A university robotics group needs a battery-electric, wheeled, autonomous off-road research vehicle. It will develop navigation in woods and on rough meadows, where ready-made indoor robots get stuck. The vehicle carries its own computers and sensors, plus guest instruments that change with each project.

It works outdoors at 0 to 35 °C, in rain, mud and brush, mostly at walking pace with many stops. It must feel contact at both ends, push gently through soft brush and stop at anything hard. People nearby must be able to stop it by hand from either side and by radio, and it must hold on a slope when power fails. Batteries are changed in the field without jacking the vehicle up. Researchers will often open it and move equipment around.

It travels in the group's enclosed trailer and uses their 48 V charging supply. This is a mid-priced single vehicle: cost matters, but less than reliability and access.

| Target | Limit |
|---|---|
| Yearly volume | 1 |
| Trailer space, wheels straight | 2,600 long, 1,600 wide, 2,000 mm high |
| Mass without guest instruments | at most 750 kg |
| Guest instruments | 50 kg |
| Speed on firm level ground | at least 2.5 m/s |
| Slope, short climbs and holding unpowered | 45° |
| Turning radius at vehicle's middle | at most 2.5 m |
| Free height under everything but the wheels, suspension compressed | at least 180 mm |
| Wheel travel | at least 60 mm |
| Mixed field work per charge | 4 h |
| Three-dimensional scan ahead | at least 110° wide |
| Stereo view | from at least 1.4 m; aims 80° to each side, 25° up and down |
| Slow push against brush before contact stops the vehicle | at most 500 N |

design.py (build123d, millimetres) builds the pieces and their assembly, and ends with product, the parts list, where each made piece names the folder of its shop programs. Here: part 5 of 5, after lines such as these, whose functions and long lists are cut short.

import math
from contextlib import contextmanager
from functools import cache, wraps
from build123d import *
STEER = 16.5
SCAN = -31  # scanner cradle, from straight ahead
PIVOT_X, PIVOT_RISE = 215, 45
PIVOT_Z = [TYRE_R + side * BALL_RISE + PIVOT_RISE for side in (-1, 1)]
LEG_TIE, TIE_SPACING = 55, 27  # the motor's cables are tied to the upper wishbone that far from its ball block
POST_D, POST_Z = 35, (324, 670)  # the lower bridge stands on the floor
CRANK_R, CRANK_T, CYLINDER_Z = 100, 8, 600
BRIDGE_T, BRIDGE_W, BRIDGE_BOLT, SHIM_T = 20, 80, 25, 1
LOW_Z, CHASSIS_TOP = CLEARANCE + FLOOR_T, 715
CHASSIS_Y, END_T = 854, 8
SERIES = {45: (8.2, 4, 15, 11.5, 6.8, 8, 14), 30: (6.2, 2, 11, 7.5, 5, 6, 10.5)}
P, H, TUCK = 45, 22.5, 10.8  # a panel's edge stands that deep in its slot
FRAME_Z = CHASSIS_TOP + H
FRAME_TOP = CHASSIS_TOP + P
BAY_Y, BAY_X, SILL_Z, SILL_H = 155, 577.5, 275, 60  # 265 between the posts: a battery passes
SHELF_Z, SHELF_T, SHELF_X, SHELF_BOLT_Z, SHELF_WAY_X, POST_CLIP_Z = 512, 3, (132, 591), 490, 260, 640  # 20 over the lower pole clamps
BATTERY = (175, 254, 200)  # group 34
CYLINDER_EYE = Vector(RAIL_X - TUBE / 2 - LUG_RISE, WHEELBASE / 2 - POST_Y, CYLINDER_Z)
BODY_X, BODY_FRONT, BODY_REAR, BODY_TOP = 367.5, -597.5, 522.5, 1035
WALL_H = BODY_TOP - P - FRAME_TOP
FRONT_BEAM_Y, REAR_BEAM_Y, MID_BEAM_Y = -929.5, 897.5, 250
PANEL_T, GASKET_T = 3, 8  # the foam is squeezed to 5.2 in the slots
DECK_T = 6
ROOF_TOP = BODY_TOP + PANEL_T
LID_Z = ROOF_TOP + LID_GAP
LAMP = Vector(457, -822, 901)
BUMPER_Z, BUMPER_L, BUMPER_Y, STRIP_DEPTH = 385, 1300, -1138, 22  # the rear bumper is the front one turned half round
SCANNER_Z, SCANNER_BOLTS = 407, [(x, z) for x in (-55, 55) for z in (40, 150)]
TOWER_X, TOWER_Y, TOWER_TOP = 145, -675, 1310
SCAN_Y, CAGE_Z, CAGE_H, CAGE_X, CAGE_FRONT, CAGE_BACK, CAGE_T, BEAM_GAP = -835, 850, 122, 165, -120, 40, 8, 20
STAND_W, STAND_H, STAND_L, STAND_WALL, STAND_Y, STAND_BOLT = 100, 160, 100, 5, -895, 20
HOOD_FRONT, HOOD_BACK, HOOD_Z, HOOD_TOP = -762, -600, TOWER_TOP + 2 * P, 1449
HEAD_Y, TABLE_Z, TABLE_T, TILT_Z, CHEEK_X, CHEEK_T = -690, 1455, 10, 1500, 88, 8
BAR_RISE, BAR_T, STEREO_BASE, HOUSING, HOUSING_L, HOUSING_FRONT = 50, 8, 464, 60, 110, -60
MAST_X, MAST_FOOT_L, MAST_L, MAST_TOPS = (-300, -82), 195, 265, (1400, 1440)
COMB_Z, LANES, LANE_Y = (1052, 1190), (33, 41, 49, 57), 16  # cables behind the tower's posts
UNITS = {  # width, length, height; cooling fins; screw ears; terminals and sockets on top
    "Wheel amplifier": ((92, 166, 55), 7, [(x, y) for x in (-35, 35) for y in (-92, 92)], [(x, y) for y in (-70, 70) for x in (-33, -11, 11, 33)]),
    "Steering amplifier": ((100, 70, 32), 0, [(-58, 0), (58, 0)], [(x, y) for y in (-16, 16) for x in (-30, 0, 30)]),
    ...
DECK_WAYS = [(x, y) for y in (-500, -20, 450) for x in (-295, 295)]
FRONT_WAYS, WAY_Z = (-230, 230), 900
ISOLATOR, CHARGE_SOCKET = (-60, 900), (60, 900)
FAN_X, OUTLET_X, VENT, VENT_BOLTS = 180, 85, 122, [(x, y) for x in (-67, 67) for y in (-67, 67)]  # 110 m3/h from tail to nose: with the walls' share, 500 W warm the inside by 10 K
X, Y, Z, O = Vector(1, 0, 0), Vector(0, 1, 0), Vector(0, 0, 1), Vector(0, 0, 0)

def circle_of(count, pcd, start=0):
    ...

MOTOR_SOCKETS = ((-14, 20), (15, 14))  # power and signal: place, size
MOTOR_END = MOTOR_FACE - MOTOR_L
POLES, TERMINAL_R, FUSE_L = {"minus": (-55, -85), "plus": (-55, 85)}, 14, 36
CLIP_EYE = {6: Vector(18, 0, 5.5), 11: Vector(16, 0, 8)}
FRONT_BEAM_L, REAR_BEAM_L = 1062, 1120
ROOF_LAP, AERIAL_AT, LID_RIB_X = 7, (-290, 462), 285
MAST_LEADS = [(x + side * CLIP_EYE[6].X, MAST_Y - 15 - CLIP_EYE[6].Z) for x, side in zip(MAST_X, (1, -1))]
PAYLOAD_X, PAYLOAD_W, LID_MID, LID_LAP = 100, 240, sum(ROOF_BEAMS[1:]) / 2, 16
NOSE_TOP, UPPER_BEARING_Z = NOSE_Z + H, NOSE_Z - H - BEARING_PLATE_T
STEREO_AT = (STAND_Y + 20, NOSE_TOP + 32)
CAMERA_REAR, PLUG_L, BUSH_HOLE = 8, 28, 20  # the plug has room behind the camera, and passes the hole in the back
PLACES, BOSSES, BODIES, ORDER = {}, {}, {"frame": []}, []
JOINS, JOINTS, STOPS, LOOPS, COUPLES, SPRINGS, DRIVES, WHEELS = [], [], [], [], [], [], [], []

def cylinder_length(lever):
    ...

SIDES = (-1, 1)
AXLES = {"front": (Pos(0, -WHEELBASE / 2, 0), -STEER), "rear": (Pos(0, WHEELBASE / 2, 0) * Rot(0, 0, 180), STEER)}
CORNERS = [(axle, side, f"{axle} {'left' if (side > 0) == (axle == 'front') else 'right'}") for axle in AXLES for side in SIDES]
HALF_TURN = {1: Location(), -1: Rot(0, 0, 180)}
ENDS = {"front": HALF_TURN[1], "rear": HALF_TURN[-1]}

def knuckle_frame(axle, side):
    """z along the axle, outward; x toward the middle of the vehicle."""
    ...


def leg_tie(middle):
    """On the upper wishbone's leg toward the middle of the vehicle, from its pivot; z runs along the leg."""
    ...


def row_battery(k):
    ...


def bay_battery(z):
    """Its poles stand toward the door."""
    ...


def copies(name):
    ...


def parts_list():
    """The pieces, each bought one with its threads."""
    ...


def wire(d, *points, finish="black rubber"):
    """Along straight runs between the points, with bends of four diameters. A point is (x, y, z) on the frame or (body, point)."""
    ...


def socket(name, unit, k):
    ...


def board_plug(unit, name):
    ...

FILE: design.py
def harness():
    cables, taken, red, grey = [], {}, "red rubber", "grey rubber"
    wheel_amp, steer_amp, converter, contactor, fuse, bus, fuses, servos, relay, chopper, switch, imu, tilt, radio, pc = (lambda unit, k, name=name: socket(name, unit, k) for name in UNITS)

    def entry(way):
        """The next free place in a cable entry."""
        taken[way] = taken.get(way, -1) + 1
        return Vector([*circle_of(7, 31), (0, 0), *circle_of(7, 15, 26)][taken[way]])

    def overhead(start, x, y, high=None):
        """Up from a terminal and across, over the tie bars."""
        high = high or 934 + len(cables) % 7 * 6
        return [start, Vector(start.X, start.Y, high), Vector(x, y, high)]

    def inside(d, start, end, **more):
        cables.append(wire(d, *overhead(start, end.X, end.Y), end, **more))

    def below(d, start, way, low, *rest, **more):
        spot = Vector(way) + entry(way)
        cables.append(wire(d, *overhead(start, spot.X, spot.Y), Vector(spot.X, spot.Y, low), *rest, **more))

    def ahead(d, start, side, *rest, **more):
        """Out through the front wall."""
        off = entry(side)
        x, z = FRONT_WAYS[side > 0] + off.X, WAY_Z + off.Y
        cables.append(wire(d, *overhead(start, x, BODY_FRONT + 110), (x, BODY_FRONT + 55, z), (x, BODY_FRONT - 39, z), *rest, **more))

    def up_tower(d, start, side, lane, top, *rest, **more):
        x, y = side * (TOWER_X - LANES[lane]), TOWER_Y + H + LANE_Y
        ahead(d, start, side, (x, y, WAY_Z + 30), (x, y, top), *rest, **more)

    def aerial_lead(start, side):
        x, y = AERIAL_AT[0] + 2 * side, AERIAL_AT[1]
        cables.append(wire(3, *overhead(start, x, y), (x, y, ROOF_TOP - 14)))

    def on(body, frame, *points):
        return [(body, (frame * Pos(p)).position) for p in points]

    def pole(place, sign, facing):
        """Where a lead that runs that way leaves the minus pole's clamp, or the plus pole's fuse."""
        x, y = POLES[sign]
        return (place * Pos(x, y - FUSE_L * (sign == "plus"), BATTERY[2] + 7)).position + facing.normalized() * TERMINAL_R

    # Both strings' plus leads go up through the right-hand entry to the isolator, their minus leads through the left-hand one
    wall = BODY_REAR + SERIES[P][0] / 2 - PANEL_T
    studs = [Vector(ISOLATOR[0] + e * 14, wall - 60, ISOLATOR[1]) for e in SIDES]

    def string_end(s, k, low, *rest):
        if s > 0:
            return below(11, bus(0, 6 * k), DECK_WAYS[3], low, *rest)
        spot = Vector(DECK_WAYS[2]) + entry(DECK_WAYS[2])
        cables.append(wire(11, studs[0], (studs[0].X - 14 * k, 160 + 20 * k, ISOLATOR[1]), (spot.X, 100, ISOLATOR[1]), (spot.X, spot.Y, ISOLATOR[1]), (spot.X, spot.Y, low), *rest, finish=red))

    # String one: the row between the axles, plus poles on the right
    row, slant, clip_z = [row_battery(k) for k in (-1.5, -0.5, 0.5, 1.5)], Y + X * 0.77, CHASSIS_TOP - CLIP_EYE[11].Z
    cables += [wire(11, pole(a, "plus", slant), pole(b, "minus", -slant), finish=red) for a, b in zip(row, row[1:])]
    minus, plus = pole(row[0], "minus", X), pole(row[3], "plus", Y)
    for s, ends in ((1, [minus]), (-1, [plus + Y * 60, plus])):
        x = s * (230 + CLIP_EYE[11].X)
        string_end(s, 0, clip_z - 10, (x, -s * 150, clip_z), (x, -s * 330, clip_z), (x, -s * 330, 600), (x, ends[0].Y, ends[0].Z), *ends)

    # String two: from minus at the left bay's lower battery, up, across, and down to plus at the right bay's lower one
    def upper_lead(s, sign):
        """From the upper battery's pole round its corner, and through the clip under the bay's arm."""
        e, y = 1 if sign == "minus" else -1, BAY_Y - CLIP_EYE[11].X
        start = pole(bay_battery(SHELF_Z), sign, X)
        points = [start, (574, start.Y, start.Z), (570, e * 103, 650), (515, e * y, 650), (460, e * y, clip_z), (330, e * y, clip_z)]
        return [(HALF_TURN[s] * Pos(p)).position for p in points]

    def lower_lead(s, sign):
        """From the lower battery's pole under the shelf, and up through its entry."""
        start = pole(bay_battery(SILL_Z), sign, -X)
        y = math.copysign(9, start.Y)
        return [(HALF_TURN[s] * Pos(p)).position for p in (start, (350, start.Y, start.Z), (SHELF_WAY_X + 45, 3 * y, 440), (SHELF_WAY_X, y, 450), (SHELF_WAY_X, y, 590))]

    for s, outer, inner in ((1, "minus", "plus"), (-1, "plus", "minus")):
        string_end(s, 1, 670, *reversed(lower_lead(s, outer)))
        cables.append(wire(11, *lower_lead(s, inner), *reversed(upper_lead(s, outer)), finish=red))
    y, z = H - BAY_Y + CLIP_EYE[11].Z, POST_CLIP_Z + CLIP_EYE[11].X
    cables.append(wire(11, *upper_lead(1, "plus"), (230, y, z), (-230, y, z), *reversed(upper_lead(-1, "minus")), finish=red))
    # Isolator, two contactors in series, distributor; the auxiliary bar is fed ahead of the contactors, through its own fuse
    cables.append(wire(15, *overhead(contactor(0, 0), studs[1].X, 300, ISOLATOR[1]), studs[1], finish=red))
    for d, start, end, high in ((15, contactor(0, 1), contactor(1, 0), 900), (15, contactor(1, 1), bus(0, 10), 900), (15, contactor(0, 0), fuse(0, 0), 900), (7, fuse(0, 1), bus(0, 3), 870), (11, bus(0, 9), chopper(0, 0), 905)):
        cables.append(wire(d, *overhead(start, end.X, end.Y, high), end, finish=red))
    cables.append(wire(10, *overhead(bus(0, 11), CHARGE_SOCKET[0], 400, 940), (CHARGE_SOCKET[0], wall - 75, CHARGE_SOCKET[1]), (CHARGE_SOCKET[0], wall - 30, CHARGE_SOCKET[1])))
    for unit, s in enumerate(SIDES):
        inside(8, bus(0, 1 + 4 * unit), converter(unit, 1))
        inside(9, converter(unit, 4), fuses(unit, 0))
        inside(8, bus(0, 2 + 2 * unit), steer_amp(unit, 0))
        lead = Vector(s * (FAN_X + 52), wall - 55 + PANEL_T, FRAME_TOP + WALL_H / 2 + 52)
        cables.append(wire(4, *overhead(fuses(0, 7 + unit), lead.X, 410, 940), lead - Y * 25, lead))
    # Drives: both cables are tied to the upper wishbone, and drop from there in a half loop beside the kingpin, which takes up steering and travel
    for unit, (axle, side, name) in enumerate(sorted(CORNERS, key=lambda c: (c[0], "left" in c[2]))):
        frame, rear = AXLES[axle][0], axle == "rear"
        way, motor, outer = DECK_WAYS[unit + 2 * rear], frame * knuckle_frame(axle, side), 4 * rear
        inside(13, bus(0, (7, 13, 8, 12)[unit]), wheel_amp(unit, 4 - outer))
        for k, (d, (y, _), lane) in enumerate(zip((13, 8), MOTOR_SOCKETS, (-4, 6.5))):
            tie = frame * HALF_TURN[side] * Pos(PIVOT_X, 0, PIVOT_Z[1]) * leg_tie(Y * side) * Pos(TIE_SPACING + lane, 0, 0)
            bow = -45 if y * side < 0 else -62
            run = on(name + " upper arm", tie, (8, 0, -105), (0, 0, -20), (0, 0, 18), (22, 0, 75))
            run += on(name + " knuckle", motor, (79, y, bow), (75, y, MOTOR_END + 79))
            below(d, wheel_amp(unit, outer + k), way, 660, *run, finish="orange rubber" if k == 0 else "green rubber")
        inside(7, relay(0, 14 + unit), wheel_amp(unit, 3), finish="yellow rubber")
    for unit, (axle, (frame, _)) in enumerate(AXLES.items()):
        way, spot = DECK_WAYS[1 + 3 * unit], Vector(CYLINDER_EYE.X - 72, CYLINDER_EYE.Y - 160, CYLINDER_Z + 33)
        below(7, steer_amp(unit, 1), way, 680, *on("frame", frame, (250, spot.Y, 662)), *on(axle + " cylinder", frame, spot + Z * 29, spot))
        sensor_z = POST_Z[1] + BRIDGE_T + 10
        below(5, board_plug(unit, "angle"), way, 665, *on("frame", frame, (230, 85, 658), (95, 85, 658), (85, 0, sensor_z), (34, 0, sensor_z)), finish=grey)
        # CAN: computer, axle board, steering amplifier, wheel amplifiers
        inside(5, pc(unit, 0), board_plug(unit, "CAN in"), finish="violet rubber")
        for start, end in ((board_plug(unit, "CAN out"), steer_amp(unit, 3)), (steer_amp(unit, 5), wheel_amp(2 * unit + 1, 2)), (wheel_amp(2 * unit + 1, 6), wheel_amp(2 * unit, 6))):
            inside(5, start, end, finish="violet rubber")
        inside(5, fuses(1, 6 + unit), board_plug(unit, "supply"))
        inside(4, board_plug(unit, "watchdog"), relay(0, unit), finish=grey)
        inside(5, relay(0, 18 + unit), steer_amp(unit, 2), finish="yellow rubber")
    # Computers and what hangs on them
    for unit in range(4):
        inside(6, fuses(1, 1 + unit), pc(unit, 4))
        inside(5, switch(0, unit), pc(unit, 1), finish="blue rubber")
    inside(5, fuses(1, 5), switch(0, 7))
    inside(5, pc(1, 5), imu(0, 0), finish=grey)
    inside(5, pc(1, 6), radio(0, 1), finish=grey)
    for start, lead, top in zip((pc(0, 5), pc(0, 6)), MAST_LEADS, (MAST_TOPS[0], MAST_TOPS[1] - 70)):
        cables.append(wire(6, *overhead(start, *lead), (*lead, top), finish=grey))
    aerial_lead(radio(0, 0), -1)
    # Stop circuit
    inside(6, fuses(0, 1), relay(0, 2))
    for unit in (0, 1):
        inside(6, relay(0, (3, 10)[unit]), contactor(unit, 2), finish="yellow rubber")
    inside(6, relay(0, 9), servos(0, 0))
    inside(5, relay(0, 13), pc(3, 3), finish="violet rubber")
    for s, way in zip(SIDES, DECK_WAYS[4:]):
        x, y = s * (REAR_BEAM_L / 2 - 40), REAR_BEAM_Y + H + 45
        below(5, relay(0, 4 + (s > 0)), way, 704, (s * 295, y, 704), (x, y, 704), (x, y, FRAME_Z + 10), finish="yellow rubber")
    edge = lambda end: on("frame", ENDS[end], (-235, -850, 690), (-235, -890, 340), (-250, -960, 320)) + on(end + " bumper", ENDS[end], (-260, BUMPER_Y + 85, BUMPER_Z), (-260, BUMPER_Y + 15, BUMPER_Z))
    travel = lambda end, y: on("frame", ENDS[end], (215, y, 690), (215, y, 480), (60, y, 470), (0, y, 450), (0, y, BUMPER_Z + 10))
    ahead(5, relay(0, 7), -1, (-230, -780, 790), *edge("front"), finish=grey)
    below(5, relay(0, 6), DECK_WAYS[5], 696, (280, 780, 696), *edge("rear"), finish=grey)
    for y, starts in ((-790, [board_plug(unit, "bumper") for unit in (0, 1)]), (-780, [relay(0, 11), relay(0, 12)])):
        ahead(5, starts[0], 1, (230, y, 790), *travel("front", y), finish=grey)
        below(5, starts[1], DECK_WAYS[4], 696, (-280, 700, 696), *travel("rear", y), finish=grey)
    up_tower(5, relay(0, 8), 1, 0, 1220, (200, -640, 1250), (200, HOOD_FRONT + 38, 1260), (200, HOOD_FRONT + 38, HOOD_Z - H - 78), finish="yellow rubber")
    # Scanners, cameras, servos and lamps
    plug_y, plug_z = CHASSIS_Y + END_T + 35, SCANNER_Z + 130
    cradle = Pos(0, SCAN_Y, CAGE_Z + CAGE_T) * Rot(0, 0, SCAN)
    front = [(-200, -700, 830), (-95, -745, 830), (-95, -745, 738), (-95, -884, 738), (-135, -plug_y + 5, 600), (-135, -plug_y, plug_z), (-91.5, -plug_y, plug_z)]
    rear = [(290, 770, 688), (215, plug_y, 620), (150, plug_y, plug_z), (91.5, plug_y, plug_z)]
    for e, starts, finish in ((1, (pc(2, 2), pc(3, 2), switch(0, 4)), grey), (-1, [fuses(0, k) for k in (4, 5, 6)], "black rubber")):
        off = Vector(0, 2.5, 2.5) * e
        ahead(5, starts[0], -1, *(Vector(p) + off for p in front), finish=finish)
        below(5, starts[1], DECK_WAYS[5], 688, *(Vector(p) + off for p in rear), finish=finish)
        z = 50 + 6 * e
        ahead(5, starts[2], -1, (-95, BODY_FRONT - 39, CAGE_Z + z), (60, -660, CAGE_Z + z - 20), *on("cradle", cradle, (-70, 70, z), (-70, 0, z)), finish=finish)
    cables.append(wire(5, *on("cradle", cradle, (-55, 0, 75), (-55, 24, 75), (130, 24, 75), (130, -20, 75))))
    motor_z = NOSE_TOP + STAND_H - STAND_WALL - 29
    inside(5, pc(2, 3), servos(0, 1), finish="violet rubber")
    up_tower(6, servos(0, 3), 1, 1, motor_z - 60, (90, SCAN_Y + 150, motor_z), (27.5, SCAN_Y + 150, motor_z))
    up_tower(5, pc(2, 5), 1, 2, STEREO_AT[1], (32, -720, STEREO_AT[1]), (32, STEREO_AT[0] + 14, STEREO_AT[1]), finish=grey)
    up_tower(6, servos(0, 4), -1, 1, 1290, (0, -610, 1330), (0, -610, HOOD_Z - 22), (0, HEAD_Y + 35, HOOD_Z - 22))
    up_tower(6, servos(0, 5), -1, 2, 1270, (-20, -560, 1340), (0, -530, 1490), ("head", (0, HEAD_Y + 75, TILT_Z)), ("head", (0, HEAD_Y + 30, TILT_Z)))
    for s in SIDES:
        x, z = s * STEREO_BASE / 2, TILT_Z + BAR_RISE + BAR_T + HOUSING / 2
        loop = [("head", (s * 14, HEAD_Y + 80, TILT_Z - 5)), ("head", (s * 110, HEAD_Y + 85, TILT_Z - 15)), ("cameras", (x, HEAD_Y + 110, TILT_Z + 15)), ("cameras", (x, HEAD_Y + 100, z))]
        up_tower(5, pc(0, 2 + (s > 0)), s, 3, 1250, (s * 30, -560, 1330), (s * 14, -520, 1480), *loop, ("cameras", (x, HEAD_Y + CAMERA_REAR + PLUG_L, z)))
        ahead(5, fuses(0, 2 + (s > 0)), s, (s * 330, -710, 765), (s * 360, -770, 765), (s * 385, -815, 820), (s * LAMP.X, LAMP.Y - 30, 820), (s * LAMP.X, LAMP.Y - 30, LAMP.Z - 47))
    # Wireless LAN
    aerial_lead(pc(1, 7), 1)
    inside(5, relay(0, 20), tilt(0, 0), finish="yellow rubber")
    return cables


if __name__ == "__main__":
    assembly = Compound(children=[
        *copies("Lower rail"),  # Lower rail
        *copies("Left upper rail"),  # Left upper rail
        *copies("Right upper rail"),  # Right upper rail
        *copies("Chassis post"),  # Chassis post
        *copies("Rivet nut"),  # Rivet nut
        *copies("Left outrigger"),  # Left outrigger
        *copies("Right outrigger"),  # Right outrigger
        *copies("Sill"),  # Sill
        *copies("Floor"),  # Floor
        *copies("Floor plug"),  # Floor plug
        *copies("Bay floor"),  # Bay floor
        *copies("Inner bulkhead"),  # Inner bulkhead
        *copies("Outer bulkhead"),  # Outer bulkhead
        *copies("Gusset"),  # Gusset
        *copies("Nose plate"),  # Nose plate
        *copies("Tail plate"),  # Tail plate
        *copies("Chassis lug"),  # Chassis lug
        *copies("Damper lug"),  # Damper lug
        *copies("Wishbone leg"),  # Wishbone leg
        *copies("Wishbone eye"),  # Wishbone eye
        *copies("Wishbone tube"),  # Wishbone tube
        *copies("Ball block"),  # Ball block
        *copies("Retaining ring"),  # Retaining ring
        *copies("Bush"),  # Bush
        *copies("Pivot shaft"),  # Pivot shaft
        *copies("Shaft washer"),  # Shaft washer
        *copies("Joint race"),  # Joint race
        *copies("Joint ball"),  # Joint ball
        *copies("Joint spacer"),  # Joint spacer
        *copies("Knuckle"),  # Knuckle
        *copies("Steering arm"),  # Steering arm
        *copies("Eye bush"),  # Eye bush
        *copies("Shoulder screw"),  # Shoulder screw
        *copies("Damper body"),  # Damper body
        *copies("Damper rod"),  # Damper rod
        *copies("Spring seat"),  # Spring seat
        *copies("Coil spring"),  # Coil spring
        *copies("Steering post"),  # Steering post
        *copies("Steering lever"),  # Steering lever
        *copies("Steering crank"),  # Steering crank
        *copies("Steering bridge"),  # Steering bridge
        *copies("Bridge shim"),  # Bridge shim
        *copies("Angle sensor"),  # Angle sensor
        *copies("Sensor magnet"),  # Sensor magnet
        *copies("Rod end"),  # Rod end
        *copies("Rod end ball"),  # Rod end ball
        *copies("Rod end spacer"),  # Rod end spacer
        *copies("Tie rod"),  # Tie rod
        *copies("Steering cylinder"),  # Steering cylinder
        *copies("Cylinder rod"),  # Cylinder rod
        *copies("Reducer case"),  # Reducer case
        *copies("Reducer hub"),  # Reducer hub
        *copies("Sun shaft"),  # Sun shaft
        *copies("Motor stator"),  # Motor stator
        *copies("Motor rotor"),  # Motor rotor
        *copies("Motor brake"),  # Motor brake
        *copies("Motor encoder"),  # Motor encoder
        *copies("Brake cover"),  # Brake cover
        *copies("Rim"),  # Rim
        *copies("Tyre"),  # Tyre
        *copies("Hub disc"),  # Hub disc
        *copies("Battery"),  # Battery
        *copies("Battery top"),  # Battery top
        *copies("Pole clamp"),  # Pole clamp
        *copies("Pole fuse"),  # Pole fuse
        *copies("Battery boss"),  # Battery boss
        *copies("Boss sleeve"),  # Boss sleeve
        *copies("Shelf spacer"),  # Shelf spacer
        *copies("Bay battery clamp"),  # Bay battery clamp
        *copies("Row battery clamp"),  # Row battery clamp
        *copies("Battery shelf"),  # Battery shelf
        *copies("Mast clip"),  # Mast clip
        *copies("Lead clip"),  # Lead clip
        *copies("Motor tie"),  # Motor tie
        *copies("Left side rail"),  # Left side rail
        *copies("Right side rail"),  # Right side rail
        *copies("Front beam"),  # Front beam
        *copies("Rear beam"),  # Rear beam
        *copies("Tower beam"),  # Tower beam
        *copies("Deck beam"),  # Deck beam
        *copies("Cross beam"),  # Cross beam
        *copies("Mast beam"),  # Mast beam
        *copies("Nose rail"),  # Nose rail
        *copies("Nose post"),  # Nose post
        *copies("Short post"),  # Short post
        *copies("Corner post"),  # Corner post
        *copies("Roof rail"),  # Roof rail
        *copies("Roof end"),  # Roof end
        *copies("Corner cap"),  # Corner cap
        *copies("End cap"),  # End cap
        *copies("Angle bracket"),  # Angle bracket
        *copies("Side panel"),  # Side panel
        *copies("Side cover"),  # Side cover
        *copies("Side cover gasket"),  # Side cover gasket
        *copies("Front panel"),  # Front panel
        *copies("Rear panel"),  # Rear panel
        *copies("Filter fan"),  # Filter fan
        *copies("Outlet filter"),  # Outlet filter
        *copies("Side gasket"),  # Side gasket
        *copies("End gasket"),  # End gasket
        *copies("Roof"),  # Roof
        *copies("Lid"),  # Lid
        *copies("Payload rail"),  # Payload rail
        *copies("Payload plate"),  # Payload plate
        *copies("Lid handle"),  # Lid handle
        *copies("Lid gasket"),  # Lid gasket
        *copies("Lid rib"),  # Lid rib
        *copies("Lid spacer"),  # Lid spacer
        *copies("Deck"),  # Deck
        *copies("Deck grommet"),  # Deck grommet
        *copies("Wall grommet"),  # Wall grommet
        *copies("Left bay post"),  # Left bay post
        *copies("Right bay post"),  # Right bay post
        *copies("Bay arm"),  # Bay arm
        *copies("Bay roof"),  # Bay roof
        *copies("Door frame"),  # Door frame
        *copies("Door tape"),  # Door tape
        *copies("Door pane"),  # Door pane
        *copies("Door strip"),  # Door strip
        *copies("Door sign"),  # Door sign
        *copies("Door knob"),  # Door knob
        *copies("Latch bush"),  # Latch bush
        *copies("Latch nut"),  # Latch nut
        *copies("Latch cam"),  # Latch cam
        *copies("Hinge leaf"),  # Hinge leaf
        *copies("Hinge flap"),  # Hinge flap
        *copies("Front mudguard"),  # Front mudguard
        *copies("Rear mudguard"),  # Rear mudguard
        *copies("Front plate"),  # Front plate
        *copies("Plate spacer"),  # Plate spacer
        *copies("Lamp bracket"),  # Lamp bracket
        *copies("Lamp"),  # Lamp
        *copies("Stop box"),  # Stop box
        *copies("Stop button"),  # Stop button
        *copies("Bumper bar"),  # Bumper bar
        *copies("Bumper yoke"),  # Bumper yoke
        *copies("Safety edge"),  # Safety edge
        *copies("Bumper cap"),  # Bumper cap
        *copies("Bumper apron"),  # Bumper apron
        *copies("Guide flange"),  # Guide flange
        *copies("Guide ball"),  # Guide ball
        *copies("Buffer"),  # Buffer
        *copies("Rebound buffer"),  # Rebound buffer
        *copies("Guide rod"),  # Guide rod
        *copies("Stop collar"),  # Stop collar
        *copies("Bumper spring"),  # Bumper spring
        *copies("Travel sensor"),  # Travel sensor
        *copies("Travel rod"),  # Travel rod
        *copies("Bumper arm"),  # Bumper arm
        *copies("Low scanner"),  # Low scanner
        *copies("Scanner window"),  # Scanner window
        *copies("Tower post"),  # Tower post
        *copies("Tower rung"),  # Tower rung
        *copies("Tower cap"),  # Tower cap
        *copies("Top beam"),  # Top beam
        *copies("Nose beam"),  # Nose beam
        *copies("Nose end"),  # Nose end
        *copies("Lower bearing plate"),  # Lower bearing plate
        *copies("Upper bearing plate"),  # Upper bearing plate
        *copies("Drive stand"),  # Drive stand
        *copies("Stereo camera"),  # Stereo camera
        *copies("Pan gearhead"),  # Pan gearhead
        *copies("Pan motor"),  # Pan motor
        *copies("Pan output"),  # Pan output
        *copies("Pan coupling"),  # Pan coupling
        *copies("Cradle floor"),  # Cradle floor
        *copies("Cradle roof"),  # Cradle roof
        *copies("Cradle wall"),  # Cradle wall
        *copies("Cradle guard"),  # Cradle guard
        *copies("Lower stub"),  # Lower stub
        *copies("Upper stub"),  # Upper stub
        *copies("Pan scanner"),  # Pan scanner
        *copies("Optics hood"),  # Optics hood
        *copies("System plug"),  # System plug
        *copies("Interface box"),  # Interface box
        *copies("Head tray"),  # Head tray
        *copies("Hood"),  # Hood
        *copies("Head servo"),  # Head servo
        *copies("Head flange"),  # Head flange
        *copies("Pan table"),  # Pan table
        *copies("Tilt servo"),  # Tilt servo
        *copies("Tilt shaft"),  # Tilt shaft
        *copies("Tilt cheek"),  # Tilt cheek
        *copies("Camera bar"),  # Camera bar
        *copies("Camera rib"),  # Camera rib
        *copies("Camera housing"),  # Camera housing
        *copies("Camera visor"),  # Camera visor
        *copies("Window tape"),  # Window tape
        *copies("Camera window"),  # Camera window
        *copies("Camera back"),  # Camera back
        *copies("Insert"),  # Insert
        *copies("Cable comb"),  # Cable comb
        *copies("Camera"),  # Camera
        *copies("Camera plug"),  # Camera plug
        *copies("Stop receiver"),  # Stop receiver
        *copies("Mast foot"),  # Mast foot
        *copies("Mast"),  # Mast
        *copies("Mast crossbar"),  # Mast crossbar
        *copies("Mast splice"),  # Mast splice
        *copies("Mast knob"),  # Mast knob
        *copies("Receiver base"),  # Receiver base
        *copies("Receiver dome"),  # Receiver dome
        *copies("Compass"),  # Compass
        *copies("Aerial"),  # Aerial
        *copies("Cable bush"),  # Cable bush
        *copies("Roof gland"),  # Roof gland
        *copies("Gland nut"),  # Gland nut
        *copies("Wheel amplifier"),  # Wheel amplifier
        *copies("Steering amplifier"),  # Steering amplifier
        *copies("Converter"),  # Converter
        *copies("Contactor"),  # Contactor
        *copies("Fuse holder"),  # Fuse holder
        *copies("Power distributor"),  # Power distributor
        *copies("Fuse block"),  # Fuse block
        *copies("Servo controller"),  # Servo controller
        *copies("Safety relay"),  # Safety relay
        *copies("Brake chopper"),  # Brake chopper
        *copies("Network switch"),  # Network switch
        *copies("Inertial unit"),  # Inertial unit
        *copies("Tilt switch"),  # Tilt switch
        *copies("Radio modem"),  # Radio modem
        *copies("Computer"),  # Computer
        *copies("Computer tray"),  # Computer tray
        *copies("Rubber mount"),  # Rubber mount
        *copies("Tie bar"),  # Tie bar
        *copies("Tie post"),  # Tie post
        *copies("Axle board"),  # Axle board
        *copies("Board spacer"),  # Board spacer
        *copies("Isolator"),  # Isolator
        *copies("Charging socket"),  # Charging socket
        *copies("Panel nut"),  # Panel nut
        *copies("Slot nut"),  # Slot nut
        *copies("Small slot nut"),  # Small slot nut
        *copies("Post bearing inner"),  # Post bearing inner
        *copies("Post bearing outer"),  # Post bearing outer
        *copies("Pan bearing inner"),  # Pan bearing inner
        *copies("Pan bearing outer"),  # Pan bearing outer
        *copies("Collar pin"),  # Collar pin
        *copies("Bridge pin"),  # Bridge pin
        *copies("Stub pin"),  # Stub pin
        *copies("Cap screw M6x12"),  # Cap screw M6x12
        *copies("Cap screw M8x25"),  # Cap screw M8x25
        *copies("Cap screw M5x16"),  # Cap screw M5x16
        *copies("Bolt M12x25"),  # Bolt M12x25
        *copies("Cap screw M10x55"),  # Cap screw M10x55
        *copies("Cap screw M8x160"),  # Cap screw M8x160
        *copies("Cap screw M5x12"),  # Cap screw M5x12
        *copies("Lock nut M10"),  # Lock nut M10
        *copies("Cap screw M16x55"),  # Cap screw M16x55
        *copies("Thin nut M12"),  # Thin nut M12
        *copies("Cap screw M12x40"),  # Cap screw M12x40
        *copies("Bolt M8x180"),  # Bolt M8x180
        *copies("Bolt M12x30"),  # Bolt M12x30
        *copies("Cap screw M8x16"),  # Cap screw M8x16
        *copies("Sunk screw M12x35"),  # Sunk screw M12x35
        *copies("Cap screw M6x35"),  # Cap screw M6x35
        *copies("Cap screw M6x50"),  # Cap screw M6x50
        *copies("Button screw M4x8"),  # Button screw M4x8
        *copies("Cap screw M8x50"),  # Cap screw M8x50
        *copies("Button screw M6x16"),  # Button screw M6x16
        *copies("Button screw M8x65"),  # Button screw M8x65
        *copies("Button screw M6x12"),  # Button screw M6x12
        *copies("Button screw M6x30"),  # Button screw M6x30
        *copies("Cap screw M5x10"),  # Cap screw M5x10
        *copies("Cap screw M3x6"),  # Cap screw M3x6
        *copies("Button screw M4x10"),  # Button screw M4x10
        *copies("Button screw M4x12"),  # Button screw M4x12
        *copies("Button screw M6x20"),  # Button screw M6x20
        *copies("Cap screw M6x40"),  # Cap screw M6x40
        *copies("Cap screw M6x30"),  # Cap screw M6x30
        *copies("Button screw M5x16"),  # Button screw M5x16
        *copies("Button screw M8x80"),  # Button screw M8x80
        *copies("Lock nut M8"),  # Lock nut M8
        *copies("Cap screw M8x70"),  # Cap screw M8x70
        *copies("Cap screw M8x100"),  # Cap screw M8x100
        *copies("Lock nut M5"),  # Lock nut M5
        *copies("Button screw M8x16"),  # Button screw M8x16
        *copies("Sunk screw M5x16"),  # Sunk screw M5x16
        *copies("Button screw M4x14"),  # Button screw M4x14
        *copies("Button screw M4x16"),  # Button screw M4x16
        *copies("Button screw M4x20"),  # Button screw M4x20
        *copies("Cap screw M4x16"),  # Cap screw M4x16
        *copies("Cap screw M6x45"),  # Cap screw M6x45
    ])

    wheels = lambda degrees: {name: degrees for name, _ in WHEELS}
    level = {f"{name} suspension": 0 for _, _, name in CORNERS}
    straight = -(cylinder_length(-STEER) - cylinder_length(0)), -(cylinder_length(STEER) - cylinder_length(0))

    product = {
        "name": "RAVON off-road autonomous research vehicle",
        "yearly": 1,
        "pieces": parts_list(),
        "bodies": BODIES,
        "joins": JOINS,
        "joints": JOINTS,
        "stops": STOPS,
        "loops": LOOPS,
        "couples": COUPLES,
        "springs": SPRINGS,
        "drives": DRIVES,
        "tools": [{"on": "Payload plate-1", "at": [0, LID_MID, LID_Z + PANEL_T + 30 + DECK_T], "payload_kg": 50}],
        # 48 V: two strings of four 12.8 V 60 Ah batteries, 6.1 kWh, with 35 mm2 leads and a 200 A fuse on every plus pole; then 70 mm2 through the isolator
        #   and two contactors in series to the main bar, all rated 500 A. The drives' peak is 4 x 110 + 2 x 15 = 470 A, for 10 s.
        #   Wheel motors, 42 A rated and 110 A peak: one wheel amplifier each, orange cable 3 x 10 mm2. Their encoders and brakes: the same amplifier, green cable.
        #   Steering cylinders, 11 A and 15 A peak, with end switches: one steering amplifier each. Fused feeds carry plus and minus in one sheath.
        #   The brake chopper holds the main bar under 58 V when the motors feed it with the contactors open or the batteries full.
        #   The auxiliary bar is live once the isolator is on, behind its 40 A fuse: both converters, and the charging socket.
        # 24 V, 16 A, converter 1 and fuse block 1: safety relay, lamps, three scanners, two filter fans. Only through the safety relay's outputs:
        #   both contactor coils, the four brakes (1 A each), the six amplifiers' torque enable, and the servo controller.
        #   Scanner pan (3 A, 5 A peak), head pan and head tilt (1 A, 2 A peak): the servo controller, one cable each for motor and encoder.
        # 12 V, 33 A, converter 2 and fuse block 2: computers, network switch, axle boards; cameras, receiver, compass, inertial unit and radio through their data cables.
        # Axle boards: CAN to three amplifiers each (violet), steering angle sensor, bumper potentiometer, watchdog contact.
        # Stop circuit (yellow), two channels: both buttons, radio stop, tilt switch and both watchdogs. Any of them makes the safety relay drop its outputs: each amplifier's
        #   yellow cable loses its torque enable and the brake's only supply, so the springs close the brakes whatever the 48 V bar or the software does.
        #   The contactors' mirror contacts return in their coil cables, and a welded one bars the reset, which comes from the radio stop's hand unit.
        # Bumpers: each safety edge and each travel sensor's switches have inputs of their own, and stop the vehicle in the same way. The yellow cables bring
        #   the encoders' echo to the safety relay: under 0.2 m/s it mutes the edges, so that the sprung bar feels its way up to the switches at 70 mm;
        #   and with a bumper pressed it allows a reset for creeping away from it, and trips on any move toward it.
        #   After a tilt it likewise allows only creeping back. It caps speed at 0.5 m/s, from which the bar's stroke stops the vehicle in mud.
        "cables": harness(),
        "order": ORDER,
        "show": [
            {"move": {**level, "front steering": straight[0], "rear steering": straight[1], "scanner pan": 60 - SCAN, "head pan": 45, "head tilt": 15, **wheels(120)}, "seconds": 1.5},
            {"move": {**level, "front steering": 2 * straight[0], "rear steering": 2 * straight[1], "scanner pan": -60 - SCAN, "head pan": -55, "head tilt": -20, **wheels(300)}, "seconds": 2},
            {"move": {**level, "front bumper": 60, "front right suspension": -12, "rear left suspension": -12, "scanner pan": 60 - SCAN, "head pan": 0, "head tilt": 25, **wheels(380)}, "seconds": 1.3},
            {"move": {**level, "front bumper": 0, "front steering": 0, "rear steering": 0, "scanner pan": 0, "head tilt": 0, **wheels(240)}, "seconds": 1.7},
        ],
        "rolls": {"along": [0, -1, 0], "wheels": WHEELS, "driven_by": "front right wheel"},  # all four wheels drive
        "tolerances": {"together": [["Lower stub", "Cradle floor"], ["Upper stub", "Cradle roof"]]},
        "spec": {"size": [2350, None, None], "grams": 750000, "volts": 48, "run_hours": 4},
    }
